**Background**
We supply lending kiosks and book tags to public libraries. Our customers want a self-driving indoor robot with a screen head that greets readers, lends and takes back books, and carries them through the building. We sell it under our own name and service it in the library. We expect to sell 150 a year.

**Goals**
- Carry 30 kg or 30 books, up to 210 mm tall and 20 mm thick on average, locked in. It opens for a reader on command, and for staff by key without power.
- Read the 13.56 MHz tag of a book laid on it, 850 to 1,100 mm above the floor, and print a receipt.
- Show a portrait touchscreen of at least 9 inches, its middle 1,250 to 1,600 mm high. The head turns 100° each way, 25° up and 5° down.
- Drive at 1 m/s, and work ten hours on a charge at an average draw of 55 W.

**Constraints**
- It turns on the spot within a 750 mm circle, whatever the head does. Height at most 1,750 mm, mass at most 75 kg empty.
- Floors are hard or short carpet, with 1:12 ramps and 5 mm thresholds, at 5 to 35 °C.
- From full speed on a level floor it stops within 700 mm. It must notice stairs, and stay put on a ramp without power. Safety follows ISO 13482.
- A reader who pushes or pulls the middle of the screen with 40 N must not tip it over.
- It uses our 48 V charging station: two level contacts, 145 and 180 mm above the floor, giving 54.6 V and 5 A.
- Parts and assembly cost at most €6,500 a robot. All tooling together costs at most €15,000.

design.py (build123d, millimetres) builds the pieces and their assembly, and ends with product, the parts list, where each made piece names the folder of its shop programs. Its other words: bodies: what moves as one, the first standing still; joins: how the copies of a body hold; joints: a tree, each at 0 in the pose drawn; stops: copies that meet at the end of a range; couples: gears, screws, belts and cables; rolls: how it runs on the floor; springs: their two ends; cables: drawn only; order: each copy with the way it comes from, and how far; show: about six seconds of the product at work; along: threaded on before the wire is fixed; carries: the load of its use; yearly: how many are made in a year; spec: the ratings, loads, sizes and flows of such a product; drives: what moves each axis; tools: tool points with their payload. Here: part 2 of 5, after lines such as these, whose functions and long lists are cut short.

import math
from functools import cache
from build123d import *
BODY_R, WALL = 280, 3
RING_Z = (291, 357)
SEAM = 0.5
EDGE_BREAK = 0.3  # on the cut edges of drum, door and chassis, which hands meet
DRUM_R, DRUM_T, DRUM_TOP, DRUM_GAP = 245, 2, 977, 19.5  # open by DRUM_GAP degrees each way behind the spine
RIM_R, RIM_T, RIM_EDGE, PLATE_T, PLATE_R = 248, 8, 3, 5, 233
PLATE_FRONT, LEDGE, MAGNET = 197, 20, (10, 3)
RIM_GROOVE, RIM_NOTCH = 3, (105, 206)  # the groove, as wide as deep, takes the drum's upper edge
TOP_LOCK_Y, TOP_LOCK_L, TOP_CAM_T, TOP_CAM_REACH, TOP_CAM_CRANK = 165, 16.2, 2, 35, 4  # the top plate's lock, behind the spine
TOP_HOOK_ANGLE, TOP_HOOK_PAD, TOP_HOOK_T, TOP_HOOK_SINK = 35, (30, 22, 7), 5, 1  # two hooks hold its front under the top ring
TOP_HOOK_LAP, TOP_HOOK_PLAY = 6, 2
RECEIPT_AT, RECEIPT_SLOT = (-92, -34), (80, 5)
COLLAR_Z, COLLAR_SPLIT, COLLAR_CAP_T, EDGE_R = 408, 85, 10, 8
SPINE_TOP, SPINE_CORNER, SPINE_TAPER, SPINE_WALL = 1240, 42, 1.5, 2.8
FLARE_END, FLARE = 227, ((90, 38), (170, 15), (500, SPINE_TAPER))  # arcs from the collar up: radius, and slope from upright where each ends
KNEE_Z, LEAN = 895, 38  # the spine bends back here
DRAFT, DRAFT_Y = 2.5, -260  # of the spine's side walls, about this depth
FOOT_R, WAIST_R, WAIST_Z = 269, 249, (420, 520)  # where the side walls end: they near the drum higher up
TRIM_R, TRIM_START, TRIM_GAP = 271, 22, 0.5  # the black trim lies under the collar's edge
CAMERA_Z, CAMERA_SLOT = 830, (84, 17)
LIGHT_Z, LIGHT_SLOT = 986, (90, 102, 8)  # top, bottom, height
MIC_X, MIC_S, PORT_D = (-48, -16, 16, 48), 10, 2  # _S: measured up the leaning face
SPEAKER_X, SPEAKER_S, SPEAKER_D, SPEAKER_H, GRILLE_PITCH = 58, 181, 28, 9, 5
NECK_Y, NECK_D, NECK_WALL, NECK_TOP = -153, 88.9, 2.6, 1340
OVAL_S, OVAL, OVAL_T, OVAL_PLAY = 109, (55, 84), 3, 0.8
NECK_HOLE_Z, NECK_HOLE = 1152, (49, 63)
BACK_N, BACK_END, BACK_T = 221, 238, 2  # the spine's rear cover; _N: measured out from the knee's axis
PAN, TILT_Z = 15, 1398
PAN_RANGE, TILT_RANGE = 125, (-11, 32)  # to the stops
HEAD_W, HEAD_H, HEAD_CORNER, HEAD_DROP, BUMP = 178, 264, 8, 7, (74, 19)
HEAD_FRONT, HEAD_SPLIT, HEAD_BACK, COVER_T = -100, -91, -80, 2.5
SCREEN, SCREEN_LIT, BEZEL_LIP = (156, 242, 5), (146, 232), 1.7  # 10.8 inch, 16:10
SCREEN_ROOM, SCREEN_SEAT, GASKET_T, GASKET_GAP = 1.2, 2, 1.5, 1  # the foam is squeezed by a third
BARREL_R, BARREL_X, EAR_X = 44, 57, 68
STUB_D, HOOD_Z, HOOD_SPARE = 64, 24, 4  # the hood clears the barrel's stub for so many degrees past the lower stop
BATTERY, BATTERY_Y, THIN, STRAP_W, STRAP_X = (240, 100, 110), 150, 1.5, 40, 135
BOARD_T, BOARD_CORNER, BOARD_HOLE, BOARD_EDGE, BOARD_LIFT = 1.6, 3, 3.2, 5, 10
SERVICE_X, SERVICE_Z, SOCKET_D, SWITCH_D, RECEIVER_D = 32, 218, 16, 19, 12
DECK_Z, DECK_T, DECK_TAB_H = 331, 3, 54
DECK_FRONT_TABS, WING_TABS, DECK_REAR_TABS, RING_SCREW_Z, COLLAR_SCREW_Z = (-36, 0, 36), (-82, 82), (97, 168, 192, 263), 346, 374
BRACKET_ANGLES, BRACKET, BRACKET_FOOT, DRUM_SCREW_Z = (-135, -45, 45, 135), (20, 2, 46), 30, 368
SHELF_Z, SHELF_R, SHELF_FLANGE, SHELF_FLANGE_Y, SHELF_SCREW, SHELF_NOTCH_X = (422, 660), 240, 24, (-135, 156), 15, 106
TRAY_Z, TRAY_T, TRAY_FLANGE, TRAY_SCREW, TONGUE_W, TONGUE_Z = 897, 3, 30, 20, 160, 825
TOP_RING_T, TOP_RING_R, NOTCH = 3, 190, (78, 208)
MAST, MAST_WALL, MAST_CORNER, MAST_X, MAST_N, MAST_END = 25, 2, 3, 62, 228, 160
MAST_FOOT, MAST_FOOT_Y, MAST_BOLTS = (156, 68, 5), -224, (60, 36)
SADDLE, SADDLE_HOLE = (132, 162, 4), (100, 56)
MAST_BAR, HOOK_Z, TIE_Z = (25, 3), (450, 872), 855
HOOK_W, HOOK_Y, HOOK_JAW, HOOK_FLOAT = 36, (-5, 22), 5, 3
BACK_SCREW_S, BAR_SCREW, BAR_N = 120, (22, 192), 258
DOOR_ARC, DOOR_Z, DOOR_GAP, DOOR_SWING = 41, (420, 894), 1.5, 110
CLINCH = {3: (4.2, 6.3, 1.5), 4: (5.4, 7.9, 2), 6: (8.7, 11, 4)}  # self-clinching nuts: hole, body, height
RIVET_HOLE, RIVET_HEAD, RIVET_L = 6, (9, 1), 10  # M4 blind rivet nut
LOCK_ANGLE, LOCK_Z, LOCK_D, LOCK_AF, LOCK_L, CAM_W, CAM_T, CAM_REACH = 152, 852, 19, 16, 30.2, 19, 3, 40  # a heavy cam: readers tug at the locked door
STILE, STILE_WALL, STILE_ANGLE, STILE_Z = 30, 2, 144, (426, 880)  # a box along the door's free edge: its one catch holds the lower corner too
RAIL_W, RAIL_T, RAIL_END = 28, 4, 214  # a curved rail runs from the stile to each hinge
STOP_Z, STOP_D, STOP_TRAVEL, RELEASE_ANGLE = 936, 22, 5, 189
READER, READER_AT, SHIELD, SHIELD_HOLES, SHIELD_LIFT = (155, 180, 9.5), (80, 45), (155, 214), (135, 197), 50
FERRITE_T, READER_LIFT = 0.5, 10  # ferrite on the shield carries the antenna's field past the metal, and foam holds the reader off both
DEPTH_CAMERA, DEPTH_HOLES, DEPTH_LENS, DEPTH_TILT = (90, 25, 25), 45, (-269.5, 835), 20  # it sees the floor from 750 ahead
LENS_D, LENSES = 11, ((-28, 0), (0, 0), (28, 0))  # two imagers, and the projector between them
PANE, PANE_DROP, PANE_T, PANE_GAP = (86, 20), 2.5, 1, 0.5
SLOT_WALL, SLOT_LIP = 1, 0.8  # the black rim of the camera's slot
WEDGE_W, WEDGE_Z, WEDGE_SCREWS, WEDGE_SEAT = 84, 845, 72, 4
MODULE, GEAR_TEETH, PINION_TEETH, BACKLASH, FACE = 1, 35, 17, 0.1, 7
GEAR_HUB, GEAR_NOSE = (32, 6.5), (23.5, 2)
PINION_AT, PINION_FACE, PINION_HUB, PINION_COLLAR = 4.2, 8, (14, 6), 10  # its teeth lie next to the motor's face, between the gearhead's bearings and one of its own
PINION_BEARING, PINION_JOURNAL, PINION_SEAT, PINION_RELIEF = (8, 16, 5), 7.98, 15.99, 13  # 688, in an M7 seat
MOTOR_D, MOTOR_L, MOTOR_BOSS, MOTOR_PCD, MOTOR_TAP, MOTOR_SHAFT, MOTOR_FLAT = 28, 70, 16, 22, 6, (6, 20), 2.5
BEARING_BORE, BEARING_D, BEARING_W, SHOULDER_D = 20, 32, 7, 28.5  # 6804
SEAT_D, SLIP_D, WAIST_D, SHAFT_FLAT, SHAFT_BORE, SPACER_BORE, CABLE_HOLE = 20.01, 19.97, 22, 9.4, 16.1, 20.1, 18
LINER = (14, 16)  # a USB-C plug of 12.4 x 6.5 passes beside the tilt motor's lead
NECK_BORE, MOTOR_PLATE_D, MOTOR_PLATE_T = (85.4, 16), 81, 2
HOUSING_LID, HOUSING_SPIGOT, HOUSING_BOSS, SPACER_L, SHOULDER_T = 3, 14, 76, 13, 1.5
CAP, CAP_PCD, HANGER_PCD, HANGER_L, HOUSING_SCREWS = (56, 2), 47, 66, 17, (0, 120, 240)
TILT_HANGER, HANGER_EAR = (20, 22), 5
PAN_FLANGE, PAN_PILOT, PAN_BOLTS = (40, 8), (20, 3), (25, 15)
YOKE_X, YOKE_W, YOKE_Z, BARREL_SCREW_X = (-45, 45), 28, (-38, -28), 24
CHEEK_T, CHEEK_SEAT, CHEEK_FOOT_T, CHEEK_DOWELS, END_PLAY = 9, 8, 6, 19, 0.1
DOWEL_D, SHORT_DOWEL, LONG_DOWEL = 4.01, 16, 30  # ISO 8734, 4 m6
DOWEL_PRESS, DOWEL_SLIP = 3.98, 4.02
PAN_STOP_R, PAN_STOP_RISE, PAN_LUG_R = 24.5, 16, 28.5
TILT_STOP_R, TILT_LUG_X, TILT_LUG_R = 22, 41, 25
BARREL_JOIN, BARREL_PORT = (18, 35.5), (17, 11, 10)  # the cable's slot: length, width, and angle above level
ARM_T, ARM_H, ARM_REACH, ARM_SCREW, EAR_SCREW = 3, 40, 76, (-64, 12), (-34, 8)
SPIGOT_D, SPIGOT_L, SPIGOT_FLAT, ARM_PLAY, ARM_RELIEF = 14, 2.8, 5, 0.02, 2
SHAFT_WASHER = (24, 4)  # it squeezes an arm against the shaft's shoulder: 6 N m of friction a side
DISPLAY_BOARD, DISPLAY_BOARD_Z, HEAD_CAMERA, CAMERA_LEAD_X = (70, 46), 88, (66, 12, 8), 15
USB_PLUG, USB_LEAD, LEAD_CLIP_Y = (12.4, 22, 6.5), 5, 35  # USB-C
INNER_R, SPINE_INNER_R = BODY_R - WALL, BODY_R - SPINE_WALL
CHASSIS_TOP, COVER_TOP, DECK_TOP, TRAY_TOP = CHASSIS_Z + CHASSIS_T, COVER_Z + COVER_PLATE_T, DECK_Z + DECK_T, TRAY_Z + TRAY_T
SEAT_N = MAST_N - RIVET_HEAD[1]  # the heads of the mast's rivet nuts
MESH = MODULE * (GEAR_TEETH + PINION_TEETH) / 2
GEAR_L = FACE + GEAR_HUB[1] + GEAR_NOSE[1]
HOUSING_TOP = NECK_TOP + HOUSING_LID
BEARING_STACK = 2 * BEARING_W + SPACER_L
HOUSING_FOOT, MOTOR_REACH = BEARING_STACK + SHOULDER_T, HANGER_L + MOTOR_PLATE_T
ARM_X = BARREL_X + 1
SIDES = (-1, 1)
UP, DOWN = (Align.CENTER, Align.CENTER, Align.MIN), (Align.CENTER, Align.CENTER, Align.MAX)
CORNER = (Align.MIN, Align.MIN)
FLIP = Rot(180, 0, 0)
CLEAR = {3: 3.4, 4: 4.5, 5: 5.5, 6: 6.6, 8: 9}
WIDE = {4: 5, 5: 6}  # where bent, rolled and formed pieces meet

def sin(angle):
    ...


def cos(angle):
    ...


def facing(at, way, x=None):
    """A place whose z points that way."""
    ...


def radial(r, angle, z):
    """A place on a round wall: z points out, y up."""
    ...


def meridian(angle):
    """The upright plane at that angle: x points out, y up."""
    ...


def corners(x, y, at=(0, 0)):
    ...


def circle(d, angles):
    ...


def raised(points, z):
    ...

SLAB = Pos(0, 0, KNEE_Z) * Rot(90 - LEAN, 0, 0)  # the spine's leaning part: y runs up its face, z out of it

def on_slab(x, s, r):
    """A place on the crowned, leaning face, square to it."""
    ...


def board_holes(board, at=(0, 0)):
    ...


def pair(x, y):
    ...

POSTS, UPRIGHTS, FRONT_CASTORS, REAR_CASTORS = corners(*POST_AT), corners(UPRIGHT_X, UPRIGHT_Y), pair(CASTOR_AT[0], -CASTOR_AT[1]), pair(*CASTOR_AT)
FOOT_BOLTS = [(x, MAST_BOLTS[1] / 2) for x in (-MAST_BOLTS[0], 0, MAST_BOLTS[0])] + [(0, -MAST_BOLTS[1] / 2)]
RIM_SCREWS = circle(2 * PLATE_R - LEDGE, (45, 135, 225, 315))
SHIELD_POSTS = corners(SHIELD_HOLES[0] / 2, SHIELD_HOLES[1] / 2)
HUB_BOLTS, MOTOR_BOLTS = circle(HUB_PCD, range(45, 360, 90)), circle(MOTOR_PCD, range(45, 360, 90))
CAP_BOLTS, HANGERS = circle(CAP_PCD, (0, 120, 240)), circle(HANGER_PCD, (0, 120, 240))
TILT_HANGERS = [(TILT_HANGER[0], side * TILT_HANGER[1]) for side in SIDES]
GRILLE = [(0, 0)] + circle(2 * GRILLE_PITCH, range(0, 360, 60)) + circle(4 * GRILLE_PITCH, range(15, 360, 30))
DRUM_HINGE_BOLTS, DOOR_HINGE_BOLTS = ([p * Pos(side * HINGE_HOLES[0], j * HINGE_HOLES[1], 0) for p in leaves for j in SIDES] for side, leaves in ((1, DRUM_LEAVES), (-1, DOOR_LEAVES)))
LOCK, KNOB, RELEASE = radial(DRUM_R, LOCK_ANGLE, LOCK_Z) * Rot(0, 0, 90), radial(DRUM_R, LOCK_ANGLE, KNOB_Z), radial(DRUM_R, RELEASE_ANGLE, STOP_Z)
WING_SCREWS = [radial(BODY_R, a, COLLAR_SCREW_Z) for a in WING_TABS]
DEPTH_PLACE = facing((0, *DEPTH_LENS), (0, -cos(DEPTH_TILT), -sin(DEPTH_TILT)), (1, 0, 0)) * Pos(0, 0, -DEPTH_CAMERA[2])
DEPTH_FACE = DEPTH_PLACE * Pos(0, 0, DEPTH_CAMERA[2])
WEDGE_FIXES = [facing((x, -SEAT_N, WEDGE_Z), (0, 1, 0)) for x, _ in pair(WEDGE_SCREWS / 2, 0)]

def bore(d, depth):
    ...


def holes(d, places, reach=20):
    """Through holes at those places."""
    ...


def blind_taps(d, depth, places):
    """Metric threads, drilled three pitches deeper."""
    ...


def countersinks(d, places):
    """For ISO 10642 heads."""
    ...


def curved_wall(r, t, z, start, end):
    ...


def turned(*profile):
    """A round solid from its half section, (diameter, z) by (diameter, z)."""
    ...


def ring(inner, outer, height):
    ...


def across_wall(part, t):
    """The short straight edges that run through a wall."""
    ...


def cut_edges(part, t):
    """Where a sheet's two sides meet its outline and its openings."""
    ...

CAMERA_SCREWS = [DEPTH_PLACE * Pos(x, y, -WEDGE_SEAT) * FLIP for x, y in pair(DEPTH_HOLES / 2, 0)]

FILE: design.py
def make_camera_wedge():
    """It tilts the depth camera toward the floor. Its pilot lines the deck's hole for the camera's lead."""
    with BuildPart() as wedge:
        with Locations((0, -SEAT_N, WEDGE_Z)):
            Box(WEDGE_W, 40, DEPTH_CAMERA[1] - 1, align=(Align.CENTER, Align.MAX, Align.CENTER))
        split(bisect_by=Plane(DEPTH_PLACE), keep=Keep.BOTTOM)
        with Locations(facing((0, -SEAT_N, WEDGE_Z), (0, 1, 0))):
            Cylinder(CABLE_HOLE / 2 - 0.2, TRAY_T + 1, align=UP)
            Cylinder(LINER[0] / 2, 80, mode=Mode.SUBTRACT)
        holes(CLEAR[3], CAMERA_SCREWS)
        with Locations(*CAMERA_SCREWS):
            Cylinder(3.2, 40, align=UP, mode=Mode.SUBTRACT)
        insert_holes(4, 8, 12, WEDGE_FIXES)
    return wedge.part


def make_reader_shield():
    with BuildPart() as shield:
        with BuildSketch():
            RectangleRounded(*SHIELD, 6)
        extrude(amount=THIN)
        holes(CLEAR[4], SHIELD_POSTS)
    return shield.part


def reader_layer(t):
    with BuildPart() as layer:
        with BuildSketch():
            RectangleRounded(*READER[:2], 6)
        extrude(amount=t)
    return layer.part


def make_reader_spacer():
    return reader_layer(READER_LIFT)


def mast_notch(half, y):
    with BuildSketch() as notch:
        with Locations((0, -y - 40)):
            RectangleRounded(2 * half, 80, 7)
    return notch.sketch


def make_top_ring():
    with BuildPart() as plate:
        with BuildSketch():
            Circle(SHELF_R)
            Circle(TOP_RING_R, mode=Mode.SUBTRACT)
            add(mast_notch(*NOTCH), mode=Mode.SUBTRACT)
        extrude(amount=TOP_RING_T)
        holes(WIDE[5], UPRIGHTS)
        holes(CLINCH[4][0], RIM_SCREWS)
    return plate.part


MAST_TUBE_Z = DECK_TOP + MAST_FOOT[2]
MAST_NUTS = [facing((0, -MAST_N, TIE_Z), (0, 1, 0)), SLAB * Pos(0, BACK_SCREW_S, MAST_N) * FLIP]


def make_mast_tube():
    """Square tube 25 x 2, bent about the spine's knee."""
    r = MAST_N + MAST / 2
    with BuildPart() as tube:
        with BuildLine(Plane.YZ) as path:
            Line((-r, MAST_TUBE_Z), (-r, KNEE_Z))
            bend = CenterArc((0, KNEE_Z), r, 180, -LEAN)
            PolarLine(bend @ 1, MAST_END, 90 - LEAN)
        with BuildSketch(Plane.XY.offset(MAST_TUBE_Z)):
            with Locations((0, -r)):
                RectangleRounded(MAST, MAST, MAST_CORNER)
                RectangleRounded(MAST - 2 * MAST_WALL, MAST - 2 * MAST_WALL, MAST_CORNER - MAST_WALL, mode=Mode.SUBTRACT)
        sweep(path=path.line)
        holes(RIVET_HOLE, MAST_NUTS, 8)
    return tube.part


def make_mast_bar():
    """Welded across the front of both tubes; the spine hooks over it."""
    with BuildPart() as bar:
        Box(2 * MAST_X, *MAST_BAR, align=UP)
    return bar.part


def make_mast_foot():
    with BuildPart() as foot:
        with BuildSketch() as outline:
            Rectangle(*MAST_FOOT[:2])
            fillet(outline.vertices(), 3)
        extrude(amount=MAST_FOOT[2])
        holes(CLEAR[6], FOOT_BOLTS)
        holes(6, [(side * MAST_X, -MAST_N - MAST / 2 - MAST_FOOT_Y) for side in SIDES])  # the tubes drain here
    return foot.part


SADDLE_N = MAST_N + MAST + SADDLE[2]
SADDLE_S = (SADDLE_N * cos(LEAN) + NECK_Y) / sin(LEAN)  # where the neck's axis meets it


def make_neck_saddle():
    with BuildPart() as saddle:
        with BuildSketch():
            RectangleRounded(*SADDLE[:2], 6)
            SlotOverall(*SADDLE_HOLE, rotation=90, mode=Mode.SUBTRACT)
        extrude(amount=SADDLE[2])
    return saddle.part


NECK_L = NECK_TOP - (SLAB * Pos(0, SADDLE_S, SADDLE_N)).position.Z
NECK_SCREWS = [radial(NECK_D / 2, a, -HOUSING_SPIGOT / 2) for a in HOUSING_SCREWS]
NECK_MOUTH = [(NECK_BORE[0] + 0.8, 0), (NECK_BORE[0], -0.4), (NECK_BORE[0], -NECK_BORE[1])]


def make_neck_tube():
    """It hangs from z = 0, and is mitred to stand on the saddle. Its mouth is bored for the pan housing."""
    with BuildPart() as tube:
        Cylinder(NECK_D / 2, 2 * NECK_L, align=DOWN)
        Cylinder(NECK_D / 2 - NECK_WALL, 2 * NECK_L, align=DOWN, mode=Mode.SUBTRACT)
        add(turned((0, 0), *NECK_MOUTH, (0, -NECK_BORE[1])), mode=Mode.SUBTRACT)
        split(bisect_by=Plane((0, 0, -NECK_L), z_dir=(0, -cos(LEAN), sin(LEAN))))
        holes(CLEAR[4], NECK_SCREWS, 10)
    return tube.part


# ---- Drum
def make_drum(broken=True):
    with BuildPart() as drum:
        add(curved_wall(DRUM_R, DRUM_T, (DECK_TOP, DRUM_TOP + RIM_GROOVE - 0.5), DRUM_GAP, 360 - DRUM_GAP))
        add(curved_wall(DRUM_R + 1, DRUM_T + 2, DOOR_Z, 180 - DOOR_ARC, 180 + DOOR_ARC), mode=Mode.SUBTRACT)  # door opening
        fillet([e for e in across_wall(drum.part, DRUM_T) if e.center().Y > 0], 12)
        holes(5, [radial(DRUM_R, 180 + side * a, z) for side in SIDES for a in range(14, 36, 3) for z in (STOP_Z - 12, STOP_Z, STOP_Z + 12)])  # vents
        if broken:
            chamfer(cut_edges(drum.part, DRUM_T), EDGE_BREAK)
        holes(WIDE[4], [radial(DRUM_R, a, DRUM_SCREW_Z) for a in BRACKET_ANGLES])
        holes(CLINCH[4][0], DRUM_HINGE_BOLTS)
        holes(STOP_D + 0.3, [radial(DRUM_R, 180, STOP_Z)])
        holes(SWITCH_D + 0.3, [RELEASE])
    return drum.part


def lock_section(play):
    with BuildSketch() as section:
        Circle((LOCK_D + play) / 2)
        Rectangle(2 * LOCK_D, LOCK_AF + play, mode=Mode.INTERSECT)
    return section.sketch


def make_door(broken=True):
    half = DOOR_ARC - math.degrees(DOOR_GAP / DRUM_R)
    with BuildPart() as door:
        add(curved_wall(DRUM_R, DRUM_T, (DOOR_Z[0] + DOOR_GAP, DOOR_Z[1] - DOOR_GAP), 180 - half, 180 + half))
        fillet(across_wall(door.part, DRUM_T), 12 - DOOR_GAP)
        if broken:
            chamfer(cut_edges(door.part, DRUM_T), EDGE_BREAK)
        holes(CLINCH[4][0], DOOR_HINGE_BOLTS)
        holes(CLEAR[4], [KNOB])
        extrude(LOCK * lock_section(0.2), amount=5, both=True, mode=Mode.SUBTRACT)
    return door.part


STILE_PLACE = Rot(0, 0, STILE_ANGLE - 90) * Pos(math.sqrt((DRUM_R - DRUM_T) ** 2 - (STILE / 2) ** 2) - STILE / 2, 0)


def make_door_stile():
    with BuildPart() as stile:
        with BuildSketch():
            Rectangle(STILE, STILE)
            Rectangle(STILE - 2 * STILE_WALL, STILE - 2 * STILE_WALL, mode=Mode.SUBTRACT)
        extrude(amount=STILE_Z[1] - STILE_Z[0])
    return stile.part


def make_door_rail():
    with BuildPart() as rail:
        add(curved_wall(DRUM_R - DRUM_T, RAIL_W, (0, RAIL_T), STILE_ANGLE, RAIL_END))
        with Locations(STILE_PLACE):
            Box(2 * STILE, STILE, STILE, mode=Mode.SUBTRACT)
        fillet(rail.edges().filter_by(Axis.Z).sort_by(Axis.X)[1], RAIL_W - 8)
    return rail.part


def top_outline(inset):
    with BuildSketch() as outline:
        Circle(PLATE_R - inset)
        with Locations((0, inset - PLATE_FRONT)):
            Rectangle(2 * DRUM_R, DRUM_R, align=(Align.CENTER, Align.MAX), mode=Mode.SUBTRACT)
        fillet([v for v in outline.vertices() if v.Y < -1], 30 - inset)
    return outline.sketch


GROOVE_R = DRUM_R - DRUM_T / 2


def make_top_rim():
    """Its groove holds the drum round, and with it the door's jambs."""
    with BuildPart() as rim:
        Cylinder(RIM_R, RIM_T, align=UP, rotation=(0, 0, -90))
        fillet(rim.edges().group_by(Axis.Z)[-1], RIM_EDGE)
        with Locations(Rot(0, 0, -90)):
            add(ring(2 * GROOVE_R - RIM_GROOVE, 2 * GROOVE_R + RIM_GROOVE, RIM_GROOVE), mode=Mode.SUBTRACT)
        extrude(mast_notch(*RIM_NOTCH), amount=RIM_T, mode=Mode.SUBTRACT)
        extrude(Pos(0, 0, RIM_T - PLATE_T) * top_outline(0), amount=PLATE_T, mode=Mode.SUBTRACT)
        extrude(top_outline(LEDGE), amount=RIM_T, mode=Mode.SUBTRACT)
        holes(CLEAR[4], RIM_SCREWS)
        countersinks(4, raised(RIM_SCREWS, RIM_T - PLATE_T))
    return rim.part


MAGNET_SEAT = MAGNET[0] + 0.1
TOP_HOOKS = [Rot(0, 0, side * TOP_HOOK_ANGLE - 90) * Pos(TOP_RING_R - TOP_HOOK_PLAY - TOP_HOOK_PAD[0] / 2, 0) for side in SIDES]


def hook_pad(play):
    length, width, corner = TOP_HOOK_PAD
    with BuildSketch() as pad:
        RectangleRounded(length + 2 * play, width + 2 * play, corner + play)
    return pad.sketch


def make_top_hook():
    """It is bonded in a pocket of the top plate, whose underside lies at z = 0; +x points under the top ring."""
    (length, width, corner), drop = TOP_HOOK_PAD, RIM_T - PLATE_T + TOP_RING_T + TOP_HOOK_PLAY
    with BuildPart() as hook:
        extrude(Pos(0, 0, -drop) * hook_pad(0), amount=drop + TOP_HOOK_SINK)
        with BuildSketch(Plane.XY.offset(-drop)):
            with Locations((-length / 2, 0)):
                RectangleRounded(length + TOP_HOOK_PLAY + TOP_HOOK_LAP, width, corner, align=(Align.MIN, Align.CENTER))
        extrude(amount=-TOP_HOOK_T)
        with Locations(Pos(0, 0, -TOP_HOOK_PLAY)):
            bore(width - 2 * TOP_HOOK_T, drop + TOP_HOOK_T)
    return hook.part


def make_top_plate():
    """A keyed lock and two hooks hold it under the top ring, and four magnets keep it quiet. Staff lift its rear by the turned key and draw it back, to change the printer's roll."""
    with BuildPart() as plate:
        with BuildSketch():
            add(top_outline(0.5))
            with Locations(RECEIPT_AT):
                SlotOverall(*RECEIPT_SLOT, mode=Mode.SUBTRACT)
        extrude(amount=PLATE_T)
        holes(MAGNET_SEAT, RIM_SCREWS, 2 * MAGNET[1])
        extrude(Pos(0, TOP_LOCK_Y) * Rot(0, 0, 90) * lock_section(0.2), amount=PLATE_T, mode=Mode.SUBTRACT)
        for place in TOP_HOOKS:
            extrude(place * hook_pad(0.2), amount=TOP_HOOK_SINK, mode=Mode.SUBTRACT)
    return plate.part


# ---- Spine and collar
@cache
def elbow(r):
    """The front half of the body at radius r: upright to the knee, then leaning back."""
    with BuildPart() as body:
        with Locations((0, 0, DECK_Z)):
            Cylinder(r, KNEE_Z - DECK_Z, align=UP, rotation=(0, 0, 90))
        with BuildSketch(Plane.XY.offset(KNEE_Z)):
            Circle(r)
            Rectangle(2 * r, r, align=(Align.CENTER, Align.MAX), mode=Mode.INTERSECT)
        revolve(axis=Axis((0, 0, KNEE_Z), (-1, 0, 0)), revolution_arc=LEAN)
        with BuildSketch(Plane.XY.offset(KNEE_Z).rotated((-LEAN, 0, 0))):
            Circle(r)
            Rectangle(2 * r, r, align=(Align.CENTER, Align.MAX), mode=Mode.INTERSECT)
        extrude(amount=2 * r)
        split(bisect_by=Plane.XZ)
    return body.part


def spine_edge(grow):
    """The right edge of collar and spine as seen from the front, (x, z) from the collar's side to the middle of the top."""
    with BuildLine() as edge:
        last, slope = Line((BODY_R + 50, COLLAR_Z + grow), (FLARE_END, COLLAR_Z + grow)), 90
        for radius, end in FLARE:
            last, slope = JernArc(last @ 1, last % 1, radius - grow, end - slope), end
        corner = SPINE_CORNER + grow
        last = PolarLine(last @ 1, (SPINE_TOP + grow - corner * (1 - sin(slope)) - (last @ 1).Y) / cos(slope), 90 + slope)
        last = JernArc(last @ 1, last % 1, corner, 90 - slope)
        Line(last @ 1, (-40, SPINE_TOP + grow))
    return edge.wire()


@cache
def spine_prism(grow):
    """All that lies within that edge, with the side walls' draft."""
    with BuildPart() as prism:
        with BuildSketch(Plane.XZ.offset(-DRAFT_Y)):
            with BuildLine():
                add(spine_edge(grow))
                Polyline((-40, SPINE_TOP + grow), (-40, RING_Z[0]), (BODY_R + 50, RING_Z[0]), (BODY_R + 50, COLLAR_Z + grow))
            make_face()
        extrude(amount=BODY_R, dir=(sin(DRAFT), cos(DRAFT), 0), both=True)
        split(bisect_by=Plane.YZ)
        mirror(about=Plane.YZ)
    return prism.part


@cache
def spine_ground(inset):
    """The surface that the side walls stand on."""
    slope = (FOOT_R - WAIST_R) / (WAIST_Z[1] - WAIST_Z[0])
    with BuildPart() as ground:
        with BuildSketch(Plane.YZ):
            Polygon((0, RING_Z[0]), (FOOT_R - inset + slope * (WAIST_Z[0] - RING_Z[0]), RING_Z[0]), (WAIST_R - inset, WAIST_Z[1]), (WAIST_R - inset, TILT_Z), (0, TILT_Z), align=None)
        revolve(axis=Axis.Z)
        add(elbow(FOOT_R - inset), mode=Mode.INTERSECT)
    return ground.part


@cache
def spine_form(inset):
    """The formed sheet's outside (0) or inside (SPINE_WALL)."""
    with BuildPart() as form:
        add(spine_prism(-inset))
        add(elbow(BODY_R - inset), mode=Mode.INTERSECT)
        skin = [f for f in form.faces() if f.normal_at().Y < -0.3 or f.geom_type == GeomType.SPHERE]
        edges = [e for f in skin for e in f.edges()]
        fillet([e for e in edges if sum(e.is_same(k) for k in edges) == 1 and e.center().Z > COLLAR_Z - 2 * WALL], EDGE_R - inset)
    return form.part


COLLAR_END_Y = -BODY_R * cos(COLLAR_SPLIT) - SEAM


def camera_slot(grow):
    with BuildSketch(Plane.XZ) as slot:
        with Locations((0, CAMERA_Z)):
            SlotOverall(CAMERA_SLOT[0] + 2 * grow, CAMERA_SLOT[1] + 2 * grow)
    return slot.sketch


def light_slot(grow):
    top, bottom, height = (size / 2 + grow for size in LIGHT_SLOT)
    with BuildSketch(Plane.XZ) as slot:
        with Locations((0, LIGHT_Z)):
            Polygon((-bottom, -height), (bottom, -height), (top, height), (-top, height), align=None)
        fillet(slot.vertices(), 3 + grow)
    return slot.sketch


def neck_hole():
    with BuildSketch(Plane.XZ) as hole:
        with Locations((0, NECK_HOLE_Z)):
            Ellipse(*NECK_HOLE)
    return hole.sketch


PORTS = [on_slab(x, MIC_S, BODY_R) for x in MIC_X] + [on_slab(side * SPEAKER_X, SPEAKER_S, BODY_R) * Pos(x, y) for side in SIDES for x, y in GRILLE]


@cache
def make_spine():
    with BuildPart() as spine:
        add(spine_form(0))
        add(spine_form(SPINE_WALL), mode=Mode.SUBTRACT)
        add(spine_ground(WALL), mode=Mode.SUBTRACT)
        with Locations((0, COLLAR_END_Y, RING_Z[1])):
            Box(3 * BODY_R, BODY_R, SPINE_TOP, align=(Align.CENTER, Align.MAX, Align.MIN), mode=Mode.INTERSECT)
        for opening in (camera_slot(0), light_slot(0), neck_hole()):
            extrude(opening, amount=BODY_R + 5, dir=(0, -1, 0), mode=Mode.SUBTRACT)
        holes(PORT_D, PORTS, 10)
        holes(WIDE[4], WING_SCREWS, 10)  # the collar's wings are screwed to the deck
    return spine.part


COLLAR_ARC, COLLAR_MIDDLE = 180 - COLLAR_SPLIT - 0.15, (180 + COLLAR_SPLIT) / 2
COLLAR_HOLES = [radial(BODY_R, a - COLLAR_MIDDLE, COLLAR_SCREW_Z) for a in DECK_REAR_TABS[:2]]


def make_rear_collar():
    """One of two: with their caps they carry the spine's collar on round the back."""
    with BuildPart() as collar:
        add(curved_wall(BODY_R, WALL, (RING_Z[1], COLLAR_Z - COLLAR_CAP_T), -COLLAR_ARC / 2, COLLAR_ARC / 2))
        holes(WIDE[4], COLLAR_HOLES)
    return collar.part


CAP_INNER_R, CAP_REBATE_R = FOOT_R - WALL, TRIM_R + 0.2


def make_collar_cap():
    """It is solvent-welded on the collar's edge before both are painted; the trim lies in its rebate."""
    with BuildPart() as cap:
        with BuildSketch(meridian(-COLLAR_ARC / 2)) as section:
            with Locations((CAP_INNER_R, 0)):
                Rectangle(BODY_R - CAP_INNER_R, COLLAR_CAP_T, align=CORNER)
                Rectangle(CAP_REBATE_R - CAP_INNER_R, COLLAR_CAP_T - WALL, align=CORNER, mode=Mode.SUBTRACT)
            fillet(section.vertices().group_by(Axis.X)[-1].sort_by(Axis.Y)[-1], EDGE_R)
        revolve(axis=Axis.Z, revolution_arc=COLLAR_ARC)
    return cap.part


def make_front_trim():
    return curved_wall(TRIM_R, TRIM_R - DRUM_R - TRIM_GAP, (0, WALL), TRIM_START, COLLAR_SPLIT - 0.05)


def make_rear_trim():
    return curved_wall(TRIM_R, TRIM_R - DRUM_R - TRIM_GAP, (0, WALL), -COLLAR_ARC / 2, COLLAR_ARC / 2)


def insert_holes(d, length, depth, places):
    with Locations(*places):
        bore(d + 1, length)
        bore(d + 0.4, depth)


def make_spine_hook():
    """Its crown is bonded on the spine's middle line. It drops over a bar of the mast, which lies on z = 0, and floats on it upward and sideways."""
    (low, high), (width, t), play = HOOK_Y, MAST_BAR, 0.3
    top = width / 2 + HOOK_FLOAT
    with BuildPart() as hook:
        with BuildSketch(Plane.YZ):
            with Locations((low, -HOOK_JAW)):
                Rectangle(high - low, 40, align=CORNER)
            Polygon((low, -2), (low + 4, -play), (top, -play), (top, t + play), (low + 4, t + play), (low, t + 4), align=None, mode=Mode.SUBTRACT)
            with Locations(((low + high) / 2, 15)):
                RectangleRounded(high - low - 8, 10, 2, mode=Mode.SUBTRACT)
        extrude(amount=HOOK_W / 2, both=True)
        with Locations(Location((0, 0, -MAST_N - MAST), (90, 0, 0))):
            Cylinder(SPINE_INNER_R - 0.1, 4 * high, mode=Mode.INTERSECT)
    return hook.part


def pane_outline():
    with BuildSketch() as outline:
        with Locations((0, -PANE_DROP)):
            SlotOverall(*PANE)
    return outline.sketch


def make_camera_window():
    """Flat cast acrylic that passes infrared, square to the lenses."""
    with BuildPart() as pane:
        extrude(pane_outline(), amount=PANE_T)
    return pane.part


def make_camera_gasket():
    """Black foam, adhesive on both faces: it holds the pane on the camera, and keeps the projector's light out of the imagers."""
    with BuildPart() as gasket:
        extrude(pane_outline(), amount=PANE_GAP)
        holes(LENS_D, LENSES)
    return gasket.part


def make_camera_bezel():
    """It is bonded into the slot from the front, and ends just short of the pane."""
    with BuildPart() as bezel:
        extrude(camera_slot(SLOT_LIP), amount=BODY_R + 5, dir=(0, -1, 0))
        add(elbow(BODY_R + 0.1), mode=Mode.SUBTRACT)
        extrude(camera_slot(-0.2), amount=BODY_R + 5, dir=(0, -1, 0))
        extrude(camera_slot(-0.2 - SLOT_WALL), amount=BODY_R + 5, dir=(0, -1, 0), mode=Mode.SUBTRACT)
        add(elbow(BODY_R + 0.1 + SLOT_WALL), mode=Mode.INTERSECT)
        split(bisect_by=Plane(DEPTH_FACE).offset(2 * PANE_GAP + PANE_T))
    return bezel.part


def make_light_window():
    """A dark pane that fills its slot flush, with a flange that is bonded from behind."""
    with BuildPart() as pane:
        extrude(light_slot(-0.2), amount=BODY_R + 5, dir=(0, -1, 0))
        add(elbow(BODY_R - 0.5), mode=Mode.INTERSECT)
        with BuildPart():
            extrude(light_slot(3), amount=BODY_R + 5, dir=(0, -1, 0))
            add(elbow(SPINE_INNER_R - 0.1), mode=Mode.INTERSECT)
        add(elbow(SPINE_INNER_R - 1.6), mode=Mode.SUBTRACT)
    return pane.part


def laid_flat(part):
    """A piece of the leaning spine, about the slab's own axes."""
    with BuildPart() as piece:
        with Locations(SLAB.inverse()):
            add(part)
    return piece.part


def make_neck_ring():
    """It is slid down the neck and bonded on the fitted spine, so that it follows the neck."""
    with BuildPart() as oval:
        with BuildSketch(Plane(SLAB * Pos(0, OVAL_S, BODY_R - 20))):
            Ellipse(*OVAL)
        extrude(amount=40)
        add(elbow(BODY_R + OVAL_T), mode=Mode.INTERSECT)
        add(elbow(BODY_R + 0.1), mode=Mode.SUBTRACT)
        holes(NECK_D + 2 * OVAL_PLAY, [(0, NECK_Y, NECK_HOLE_Z)], 300)
    return laid_flat(oval.part)


BAR_SCREWS = [SLAB * Pos(side * BAR_SCREW[0], BAR_SCREW[1], BAR_N) * FLIP for side in SIDES]
SPEAKERS = [on_slab(side * SPEAKER_X, SPEAKER_S, SPINE_INNER_R - 3) for side in SIDES]


def make_speaker_bar():
    """Bonded under the spine's tip: it holds the speakers and the rear cover's upper screws."""
    with BuildPart() as bar:
        with BuildSketch(Plane(SLAB * Pos(0, 0, BAR_N))):
            with Locations((0, BAR_SCREW[1])):
                Rectangle(2 * SPEAKER_X, 11)
            with Locations(*[(side * (SPEAKER_X - 2), SPEAKER_S) for side in SIDES]):
                Circle(SPEAKER_D / 2 + 5)
        extrude(amount=25)
        add(elbow(SPINE_INNER_R - 0.1), mode=Mode.INTERSECT)
        holes(SPEAKER_D - 3, SPEAKERS)
        with Locations(*SPEAKERS):
            bore(SPEAKER_D + 0.3, 25)
        insert_holes(4, 8, 12, BAR_SCREWS)
    return bar.part


@cache
def cover_form(inset):
    """The outside or the room of the spine's rear cover."""
    with BuildPart() as form:
        with BuildSketch(Plane.YZ) as side:
            r, end = BACK_N + inset, BACK_END - inset
            with BuildLine():
                bend = CenterArc((0, KNEE_Z), r, 180, -LEAN)
                back = PolarLine(bend @ 1, end - 30 + inset, 90 - LEAN)
                tip = JernArc(back @ 1, back % 1, 30 - inset, 90)
                out = PolarLine(tip @ 1, 100, 180 - LEAN)
                Polyline(out @ 1, (-2 * BODY_R, KNEE_Z), bend @ 0)
            make_face()
        extrude(amount=BODY_R, both=True)
        add(spine_prism(-inset), mode=Mode.INTERSECT)
    return form.part


BACK_SCREWS = [Pos(side * MAST_X, 0, 0) * MAST_NUTS[1] * Pos(0, 0, RIVET_HEAD[1]) for side in SIDES]


def make_spine_cover():
    with BuildPart() as cover:
        add(cover_form(0))
        add(cover_form(BACK_T), mode=Mode.SUBTRACT)
        add(spine_ground(WALL + 0.3), mode=Mode.INTERSECT)
        split(bisect_by=Plane.XY.offset(DRUM_TOP + RIM_T + 0.3))
        for places, n in ((BACK_SCREWS, SEAT_N), (BAR_SCREWS, BAR_N)):
            with Locations(*places):
                Cylinder(7, n - BACK_N - 1, align=UP)
                with Locations((0, 0, WALL)):
                    Cylinder(4.5, n, align=UP, mode=Mode.SUBTRACT)
            holes(WIDE[4], places)
    return laid_flat(cover.part)


# ---- Head drives
HOUSING_D, HOUSING_UNDER = NECK_BORE[0] - 0.15, -HOUSING_LID - HOUSING_SPIGOT
HOUSING_LOWER = [(HOUSING_BOSS, -HOUSING_FOOT), (HOUSING_BOSS, HOUSING_UNDER), (HOUSING_D - 2, HOUSING_UNDER), (HOUSING_D, HOUSING_UNDER + 1), (HOUSING_D, -HOUSING_LID)]
HOUSING_UPPER = [(NECK_D - 1, 0), (NECK_D, -0.5), (NECK_D, -HOUSING_LID)]
HOUSING_BORE = [(BEARING_D + 1, 0), (BEARING_D, -0.5), (BEARING_D, -BEARING_STACK), (SHOULDER_D, -BEARING_STACK), (SHOULDER_D, -HOUSING_FOOT)]
HOUSING_TAPS = [(3, 8, raised(CAP_BOLTS, 0)), (4, 8, [p * FLIP for p in raised(HANGERS, -HOUSING_FOOT)]),
                (4, 10, [Rot(0, 0, -90) * Pos(0, 0, -HOUSING_LID) * p * Pos(0, 0, (HOUSING_D - NECK_D) / 2) for p in NECK_SCREWS])]

def stop_angle(travel, r):
    """How far from the middle of a lug's travel a pin at that radius meets it."""
    return travel / 2 + math.degrees(math.asin(DOWEL_D / r))


PAN_STOP_ANGLES = [180 - side * stop_angle(2 * PAN_RANGE, PAN_STOP_R) for side in SIDES]
PAN_STOPS = circle(2 * PAN_STOP_R, PAN_STOP_ANGLES)
PAN_STOP_SEAT, PAN_PINION_SEAT = LONG_DOWEL - PAN_STOP_RISE + 1.5, Pos(-MESH, 0, -HOUSING_FOOT) * FLIP


def dowel_seats(depth, places):
    with Locations(*places):
        bore(DOWEL_PRESS, depth)
        with Locations((0, 0, -depth)):
            Cone(0, DOWEL_PRESS / 2, 0.3 * DOWEL_PRESS, align=DOWN, mode=Mode.SUBTRACT)


def pinion_seat(place, depth):
    """The pinion's bearing is pressed in to a shoulder; behind that, a relief down to that depth from the seat's mouth clears its inner ring."""
    with Locations(place):
        bore(PINION_SEAT, PINION_BEARING[2])
        bore(PINION_RELIEF, depth)
        Cone(PINION_SEAT / 2, PINION_SEAT / 2 + 0.3, 0.3, align=DOWN, mode=Mode.SUBTRACT)


def make_pan_housing():
    """Its top lies at z = 0. Two pins in it end the pan."""
    with BuildPart() as housing:
        add(turned(*HOUSING_LOWER, *HOUSING_UPPER[::-1], *HOUSING_BORE))
        dowel_seats(PAN_STOP_SEAT, PAN_STOPS)
        pinion_seat(PAN_PINION_SEAT, PINION_BEARING[2] + 1)
        for taps in HOUSING_TAPS:
            blind_taps(*taps)
    return housing.part


def make_bearing_spacer():
    return ring(SHOULDER_D, BEARING_D - 0.1, SPACER_L)


def make_shaft_spacer():
    """Between the inner rings, as long as the spacer between the outer ones."""
    return ring(SPACER_BORE, GEAR_NOSE[0], SPACER_L)


def make_bearing_cap():
    with BuildPart() as cap:
        add(ring(SHOULDER_D, *CAP))
        with BuildSketch():
            with Locations(*[Rot(0, 0, a) * Pos(CAP[0] / 2, 0) for a in PAN_STOP_ANGLES]):
                SlotCenterToCenter(CAP[0] - 2 * PAN_STOP_R, round(DOWEL_D) + 1)
        extrude(amount=CAP[1], mode=Mode.SUBTRACT)
        holes(CLEAR[3], CAP_BOLTS)
    return cap.part


def motor_seat(x):
    holes(MOTOR_BOSS + 0.2, [(x, 0)])
    holes(CLEAR[3], [(x + u, v) for u, v in MOTOR_BOLTS])


def make_motor_plate():
    """Its screws are tightened once the pinion's bearing has centred the motor."""
    with BuildPart() as plate:
        Cylinder(MOTOR_PLATE_D / 2, MOTOR_PLATE_T, align=UP)
        holes(CABLE_HOLE, [(0, 0)])
        motor_seat(-MESH)
        holes(CLEAR[4], HANGERS)
    return plate.part


def make_tilt_motor_plate():
    """The tilt axis is z. It is centred like the pan motor's plate."""
    near, far, half = MESH - MOTOR_D / 2, MESH + MOTOR_D / 2, TILT_HANGER[1] + HANGER_EAR
    with BuildPart() as plate:
        with BuildSketch() as outline:
            Polygon((near, -half), (MESH, -half), (far, -MOTOR_BOSS / 2), (far, MOTOR_BOSS / 2), (MESH, half), (near, half), align=None)
            fillet(outline.vertices(), HANGER_EAR)
        extrude(amount=MOTOR_PLATE_T)
        motor_seat(MESH)
        holes(CLEAR[4], TILT_HANGERS)
    return plate.part


PAN_RISE = TILT_Z + YOKE_Z[0] - HOUSING_TOP
PAN_END = -BEARING_STACK - GEAR_L - 0.5
PAN_PROFILE = [(SLIP_D - 1, PAN_END), (SLIP_D, PAN_END + 0.5), (SLIP_D, -BEARING_STACK - 1), (SEAT_D, -BEARING_STACK), (SEAT_D, 0), (GEAR_NOSE[0], 0), (GEAR_NOSE[0], PAN_RISE - PAN_FLANGE[1]),
               (PAN_FLANGE[0], PAN_RISE - PAN_FLANGE[1]), (PAN_FLANGE[0], PAN_RISE), (PAN_PILOT[0] - 0.03, PAN_RISE), (PAN_PILOT[0] - 0.03, PAN_RISE + PAN_PILOT[1] - 0.5), (PAN_PILOT[0] - 1.03, PAN_RISE + PAN_PILOT[1])]
GEAR_SCREW_Z, PINION_SCREW_Z, FLAT_L = FACE + GEAR_HUB[1] / 2, PINION_FACE + PINION_HUB[1] / 2, 6
PAN_TAPS = raised(corners(PAN_BOLTS[1] / 2, PAN_BOLTS[0] / 2), PAN_RISE)
PAN_FLAT_Z = GEAR_SCREW_Z - BEARING_STACK - GEAR_L
PAN_RELIEF = (BEARING_BORE - 0.4, BEARING_W + 1 - BEARING_STACK, SPACER_L - 2)  # between the bearings' seats: diameter, start, length
PAN_LUG = facing((-PAN_FLANGE[0] / 2, 0, PAN_RISE - PAN_FLANGE[1] / 2), (-1, 0, 0))


def flat(height, z, length):
    with Locations((height, 0, z)):
        Box(10, 30, length, align=(Align.MIN, Align.CENTER, Align.CENTER), mode=Mode.SUBTRACT)


def make_pan_shaft():
    """Its shoulder rests on the upper bearing at z = 0; the head's cables pass through it."""
    with BuildPart() as shaft:
        add(turned((SHAFT_BORE, PAN_END), *PAN_PROFILE, (SHAFT_BORE, PAN_PROFILE[-1][1])))
        with Locations((0, 0, PAN_RELIEF[1])):
            add(ring(PAN_RELIEF[0], GEAR_NOSE[0], PAN_RELIEF[2]), mode=Mode.SUBTRACT)
        flat(SHAFT_FLAT, PAN_FLAT_Z, FLAT_L)
        holes(DOWEL_PRESS, [PAN_LUG], PAN_FLANGE[0])
        holes(4, PAN_TAPS, 2 * PAN_FLANGE[1] + 1)
    return shaft.part


TILT_SEATS = (YOKE_X[0] - CHEEK_SEAT + END_PLAY, YOKE_X[1] + CHEEK_SEAT - END_PLAY)  # the bearings' outer faces
TILT_WAIST = (TILT_SEATS[0] + BEARING_W + GEAR_L, TILT_SEATS[1] - BEARING_W)
TILT_END, SPIGOT_FIT, TILT_TAP = ARM_X + SPIGOT_L, SPIGOT_D - ARM_PLAY, (5, 13)
TILT_ENDS = [[(SPIGOT_FIT - 0.8, side * TILT_END), (SPIGOT_FIT, side * (TILT_END - 0.4)), (SPIGOT_FIT, side * ARM_X), (SLIP_D - 1, side * ARM_X), (SLIP_D, side * (ARM_X - 0.5)),
              (SLIP_D, seat + side), (SEAT_D, seat), (SEAT_D, waist), (WAIST_D, waist)] for side, seat, waist in zip(SIDES, TILT_SEATS, TILT_WAIST)]
TILT_FLAT_Z = TILT_WAIST[0] - GEAR_SCREW_Z
TILT_LUG = Rot(0, 0, 90 + sum(TILT_RANGE) / 2) * facing((WAIST_D / 2, 0, TILT_LUG_X), (1, 0, 0))  # it points down in the middle of the range


def make_tilt_shaft():
    """The gear and a bearing are pressed on from one end, the other bearing from the other, against the waist."""
    with BuildPart() as shaft:
        add(turned((0, -TILT_END), *TILT_ENDS[0], *TILT_ENDS[1][::-1], (0, TILT_END)))
        holes(DOWEL_PRESS, [TILT_LUG], 3 * WAIST_D)
        flat(SHAFT_FLAT, TILT_FLAT_Z, FLAT_L)
        for side in SIDES:
            flat(SPIGOT_FLAT - ARM_PLAY / 2, side * (ARM_X + SPIGOT_L), 2 * SPIGOT_L)
        blind_taps(*TILT_TAP, [Pos(0, 0, TILT_END), Pos(0, 0, -TILT_END) * FLIP])
    return shaft.part


def spur_outline(teeth):
    """Involute teeth of 20 degrees, one of them on +x."""
    pitch = MODULE * teeth / 2
    base, root, tip = pitch * cos(20), pitch - 1.25 * MODULE, pitch + MODULE

    def half(r):
        pressure = math.acos(min(base / r, 1))
        return math.degrees((math.pi * MODULE / 2 - BACKLASH) / (2 * pitch) + math.tan(math.radians(20)) - math.radians(20) - math.tan(pressure) + pressure)

    def at(r, angle):
        return r * cos(angle), r * sin(angle)

    with BuildSketch() as outline:
        with BuildLine():
            for k in range(teeth):
                a, radii = 360 * k / teeth, (root, pitch - 0.1 * MODULE, tip)
                for side in SIDES:
                    ThreePointArc(*[at(r, a + side * half(r)) for r in radii])
                Line(at(tip, a - half(tip)), at(tip, a + half(tip)))
                Line(at(root, a + half(root)), at(root, a + 360 / teeth - half(root)))
        make_face()
    return outline.sketch


GEAR_TAP, PINION_TAP = facing((GEAR_HUB[0] / 2, 0, GEAR_SCREW_Z), (1, 0, 0)), facing((PINION_HUB[0] / 2, 0, PINION_SCREW_Z), (1, 0, 0))


def make_gear():
    with BuildPart() as gear:
        extrude(spur_outline(GEAR_TEETH), amount=FACE)
        with Locations((0, 0, FACE)):
            Cylinder(GEAR_HUB[0] / 2, GEAR_HUB[1], align=UP)
            Cylinder(GEAR_NOSE[0] / 2, GEAR_L - FACE, align=UP)
        holes(BEARING_BORE, [(0, 0)], 3 * GEAR_L)
        holes(4, [GEAR_TAP])
    return gear.part


PINION_SHOULDER, PINION_HUB_END = MOTOR_REACH - PINION_AT - 0.2, PINION_FACE + PINION_HUB[1]
PINION_L = MOTOR_REACH - PINION_AT + PINION_BEARING[2]
PINION_PROFILE = [(PINION_JOURNAL - 0.6, PINION_L), (PINION_JOURNAL, PINION_L - 0.3), (PINION_JOURNAL, PINION_SHOULDER), (PINION_COLLAR, PINION_SHOULDER), (PINION_COLLAR, PINION_HUB_END),
                  (PINION_HUB[0], PINION_HUB_END), (PINION_HUB[0], PINION_FACE)]


def make_pinion():
    """Teeth first on the motor's shaft, which runs under teeth and hub; its journal runs in the outer bearing."""
    with BuildPart() as pinion:
        extrude(spur_outline(PINION_TEETH), amount=PINION_FACE)
        add(turned((0, PINION_L), *PINION_PROFILE, (0, PINION_FACE)))
        holes(MOTOR_SHAFT[0], [(0, 0)], 3 * PINION_L)
        holes(4, [PINION_TAP], 12)
    return pinion.part


YOKE_T = YOKE_Z[1] - YOKE_Z[0]
YOKE_ENDS = [facing((x, 0, YOKE_T / 2), (way, 0, 0), (0, 1, 0)) for x, way in zip(YOKE_X, SIDES)]
YOKE_DOWELS, DOWEL_SEAT = [p * Pos(side * CHEEK_DOWELS / 2, 0) for p in YOKE_ENDS for side in SIDES], SHORT_DOWEL - CHEEK_FOOT_T + 1.5
YOKE_SIDES = [facing((BARREL_SCREW_X, side * YOKE_W / 2, YOKE_T / 2), (0, side, 0)) for side in SIDES]
YOKE_TAPS = [(5, 11, YOKE_ENDS), (3, 7, YOKE_SIDES)]


def make_yoke_base():
    with BuildPart() as base:
        with Locations((sum(YOKE_X) / 2, 0, 0)):
            Box(YOKE_X[1] - YOKE_X[0], YOKE_W, YOKE_T, align=UP)
        holes(PAN_PILOT[0], [(0, 0)], 3 * YOKE_T)
        chamfer(base.edges().filter_by(GeomType.CIRCLE), 0.4)
        holes(CLEAR[4], corners(PAN_BOLTS[0] / 2, PAN_BOLTS[1] / 2), 3 * YOKE_T)
        dowel_seats(DOWEL_SEAT, YOKE_DOWELS)
        for taps in YOKE_TAPS:
            blind_taps(*taps)
    return base.part


CHEEK_FOOT_Y, CHEEK_STEP_Y = YOKE_Z[0] + YOKE_T / 2, YOKE_Z[1] + 1
TILT_STOPS = circle(2 * TILT_STOP_R, [-90 + side * stop_angle(TILT_RANGE[1] - TILT_RANGE[0], TILT_STOP_R) for side in SIDES])


def make_tilt_cheek():
    """Its inner face lies at z = 0, the seat of the pinion's bearing at +x, its foot at -y. Two dowels locate it, and the bearing slides into it."""
    with BuildPart() as cheek:
        with BuildSketch():
            Circle(BEARING_D / 2 + 5)
            with Locations((MESH, 0)):
                Circle(PINION_BEARING[1] / 2 + 5)
            with Locations(*TILT_HANGERS):
                Circle(HANGER_EAR)
            with Locations((0, CHEEK_FOOT_Y)):
                Rectangle(YOKE_W, YOKE_T)
            make_hull()
        extrude(amount=-CHEEK_T)
        bore(BEARING_D, CHEEK_SEAT)
        chamfer([e for e in cheek.edges().filter_by(GeomType.CIRCLE) if e.is_closed and e.arc_center.Z > -0.1], 0.4)
        with Locations((0, CHEEK_STEP_Y, -CHEEK_FOOT_T)):  # room for the screw's head
            Box(3 * YOKE_W, 2 * YOKE_T, CHEEK_T, align=(Align.CENTER, Align.MAX, Align.MAX), mode=Mode.SUBTRACT)
        holes(SHOULDER_D, [(0, 0)])
        pinion_seat(Pos(MESH, 0), CHEEK_T)
        holes(4, TILT_HANGERS)
        holes(CLEAR[5], [(0, CHEEK_FOOT_Y)])
        holes(DOWEL_SLIP, pair(CHEEK_DOWELS / 2, CHEEK_FOOT_Y))
        holes(DOWEL_PRESS, TILT_STOPS)
    return cheek.part


def arm_hole(stock=0):
    """It fits the tilt shaft's spigot and flat, with room for the cutter in both corners; the laser leaves it smaller by the stock."""
    with BuildSketch() as hole:
        Circle(SPIGOT_D / 2 - stock)
        if not stock:
            with Locations((SPIGOT_FLAT - ARM_RELIEF, 0)):
                SlotCenterToCenter(2 * SPIGOT_FLAT, 2 * ARM_RELIEF, rotation=90)
        with Locations((SPIGOT_FLAT - stock, 0)):
            Rectangle(10, 20, align=(Align.MIN, Align.CENTER), mode=Mode.SUBTRACT)
    return hole.sketch


def make_head_arm(stock=0):
    """The tilt axis is z; +x points to the screen."""
    with BuildPart() as arm:
        with BuildSketch() as outline:
            Circle(SPIGOT_D + 2)
            with Locations((ARM_REACH - 10, 0)):
                RectangleRounded(20, ARM_H, 4)
            make_hull()
        extrude(amount=ARM_T)
        extrude(arm_hole(stock), amount=ARM_T, mode=Mode.SUBTRACT)
        holes(CLEAR[4], [(-ARM_SCREW[0], side * ARM_SCREW[1]) for side in SIDES])
        holes(3, [(-EAR_SCREW[0], side * EAR_SCREW[1]) for side in SIDES])
    return arm.part


def make_shaft_washer():
    with BuildPart() as washer:
        add(ring(CLEAR[5], *SHAFT_WASHER))
        countersinks(5, [(0, 0, SHAFT_WASHER[1])])
    return washer.part


# ---- Head covers
BARREL_JOINS = [facing((side * BARREL_JOIN[0], 0, BARREL_JOIN[1]), (0, 1, 0)) for side in SIDES]
BARREL_FIXES = [Pos(0, 0, YOKE_Z[0]) * p for p in YOKE_SIDES]
STUB_L = TILT_Z - HOUSING_TOP - 1


@cache
def barrel_form(inset):
    with BuildPart() as form:
        Cylinder(BARREL_R - inset, 2 * (BARREL_X - inset), rotation=(0, 90, 0))
        fillet(form.edges().filter_by(GeomType.CIRCLE), 3.5 - inset)
        Cylinder(STUB_D / 2 - inset, STUB_L + inset, align=DOWN)
    return form.part


def barrel_half(side):
    """The front (-1) or rear (1) half of the cover over the tilt drive."""
    fix = BARREL_FIXES[side > 0]
    with BuildPart() as half:
        with Locations(fix):
            Cylinder(4.5, BARREL_R, align=UP)
        with Locations(*BARREL_JOINS):
            Cylinder(4.8, 2 * BARREL_R)
        add(barrel_form(1), mode=Mode.INTERSECT)
        with BuildPart():
            add(barrel_form(0))
            add(barrel_form(COVER_T), mode=Mode.SUBTRACT)
        split(bisect_by=Plane.XZ, keep=Keep.TOP if side < 0 else Keep.BOTTOM)
        holes(GEAR_NOSE[0] + 1.5, [Rot(0, 90, 0)], 3 * BARREL_X)
        screws = [fix] + BARREL_JOINS * (side > 0)
        holes(CLEAR[3], screws, 8)
        with Locations(*[p * Pos(0, 0, 3) for p in screws]):
            Cylinder(3.1, BARREL_R, align=UP, mode=Mode.SUBTRACT)
        if side < 0:
            insert_holes(3, 5, 7, BARREL_JOINS)
            with BuildSketch(Plane(Rot(90 - BARREL_PORT[2], 0, 0) * Pos(0, 0, BARREL_R))):
                SlotOverall(*BARREL_PORT[:2])
            extrude(amount=6, both=True, mode=Mode.SUBTRACT)
    return half.part


def make_front_barrel():
    return barrel_half(-1)


def make_rear_barrel():
    return barrel_half(1)


EAR_SCREWS = [(-EAR_SCREW[0], side * EAR_SCREW[1]) for side in SIDES]


def make_ear():
    """It covers an arm, whose inner face lies at z = 0; +x points to the screen."""
    height, reach = EAR_X - ARM_X, -HEAD_BACK - 0.4
    with BuildPart() as ear:
        with BuildSketch(Plane.XY.offset(0.2)) as outline:
            Circle(BARREL_R)
            with Locations((reach - 10, 0)):
                RectangleRounded(20, 2 * HOOD_Z + 6, 8)
            make_hull()
        extrude(amount=height - 0.2)
        fillet(ear.edges().group_by(Axis.Z)[-1], 6)
        with BuildPart(mode=Mode.SUBTRACT) as room:
            with BuildSketch():
                add(outline.sketch_local)
                offset(amount=-COVER_T)
            extrude(amount=height - COVER_T)
            fillet(room.edges().group_by(Axis.Z)[-1], 3.5)
        with Locations(*raised(EAR_SCREWS, ARM_T)):
            Cylinder(5, height - ARM_T - 1, align=UP)
        with Locations(*raised(EAR_SCREWS, height)):
            bore(6.2, height - ARM_T - 3)
        holes(CLEAR[3], EAR_SCREWS)
    return ear.part


def head_outline(inset):
    with BuildSketch() as outline:
        RectangleRounded(HEAD_W - 2 * inset, HEAD_H - 2 * inset, HEAD_CORNER - inset)
        with Locations((0, HEAD_H / 2)):
            RectangleRounded(BUMP[0] - 2 * inset, 2 * (BUMP[1] - inset), 5.5 - inset)
    return outline.sketch


HOOD_INSERTS = [facing((i * ARM_X, HEAD_DROP + j * ARM_SCREW[1], -ARM_SCREW[0]), (i, 0, 0)) for i in SIDES for j in SIDES]
DISPLAY_POSTS = board_holes(DISPLAY_BOARD, (0, DISPLAY_BOARD_Z))
SCREEN_BACK = -HEAD_FRONT - BEZEL_LIP - GASKET_GAP - SCREEN[2]
HEAD_SCREW_SEAT, DISPLAY_SEAT = -HEAD_SPLIT - 4, -HEAD_BACK + COVER_T + 5.5
USB_Z = DISPLAY_SEAT + BOARD_T - USB_PLUG[2] / 2
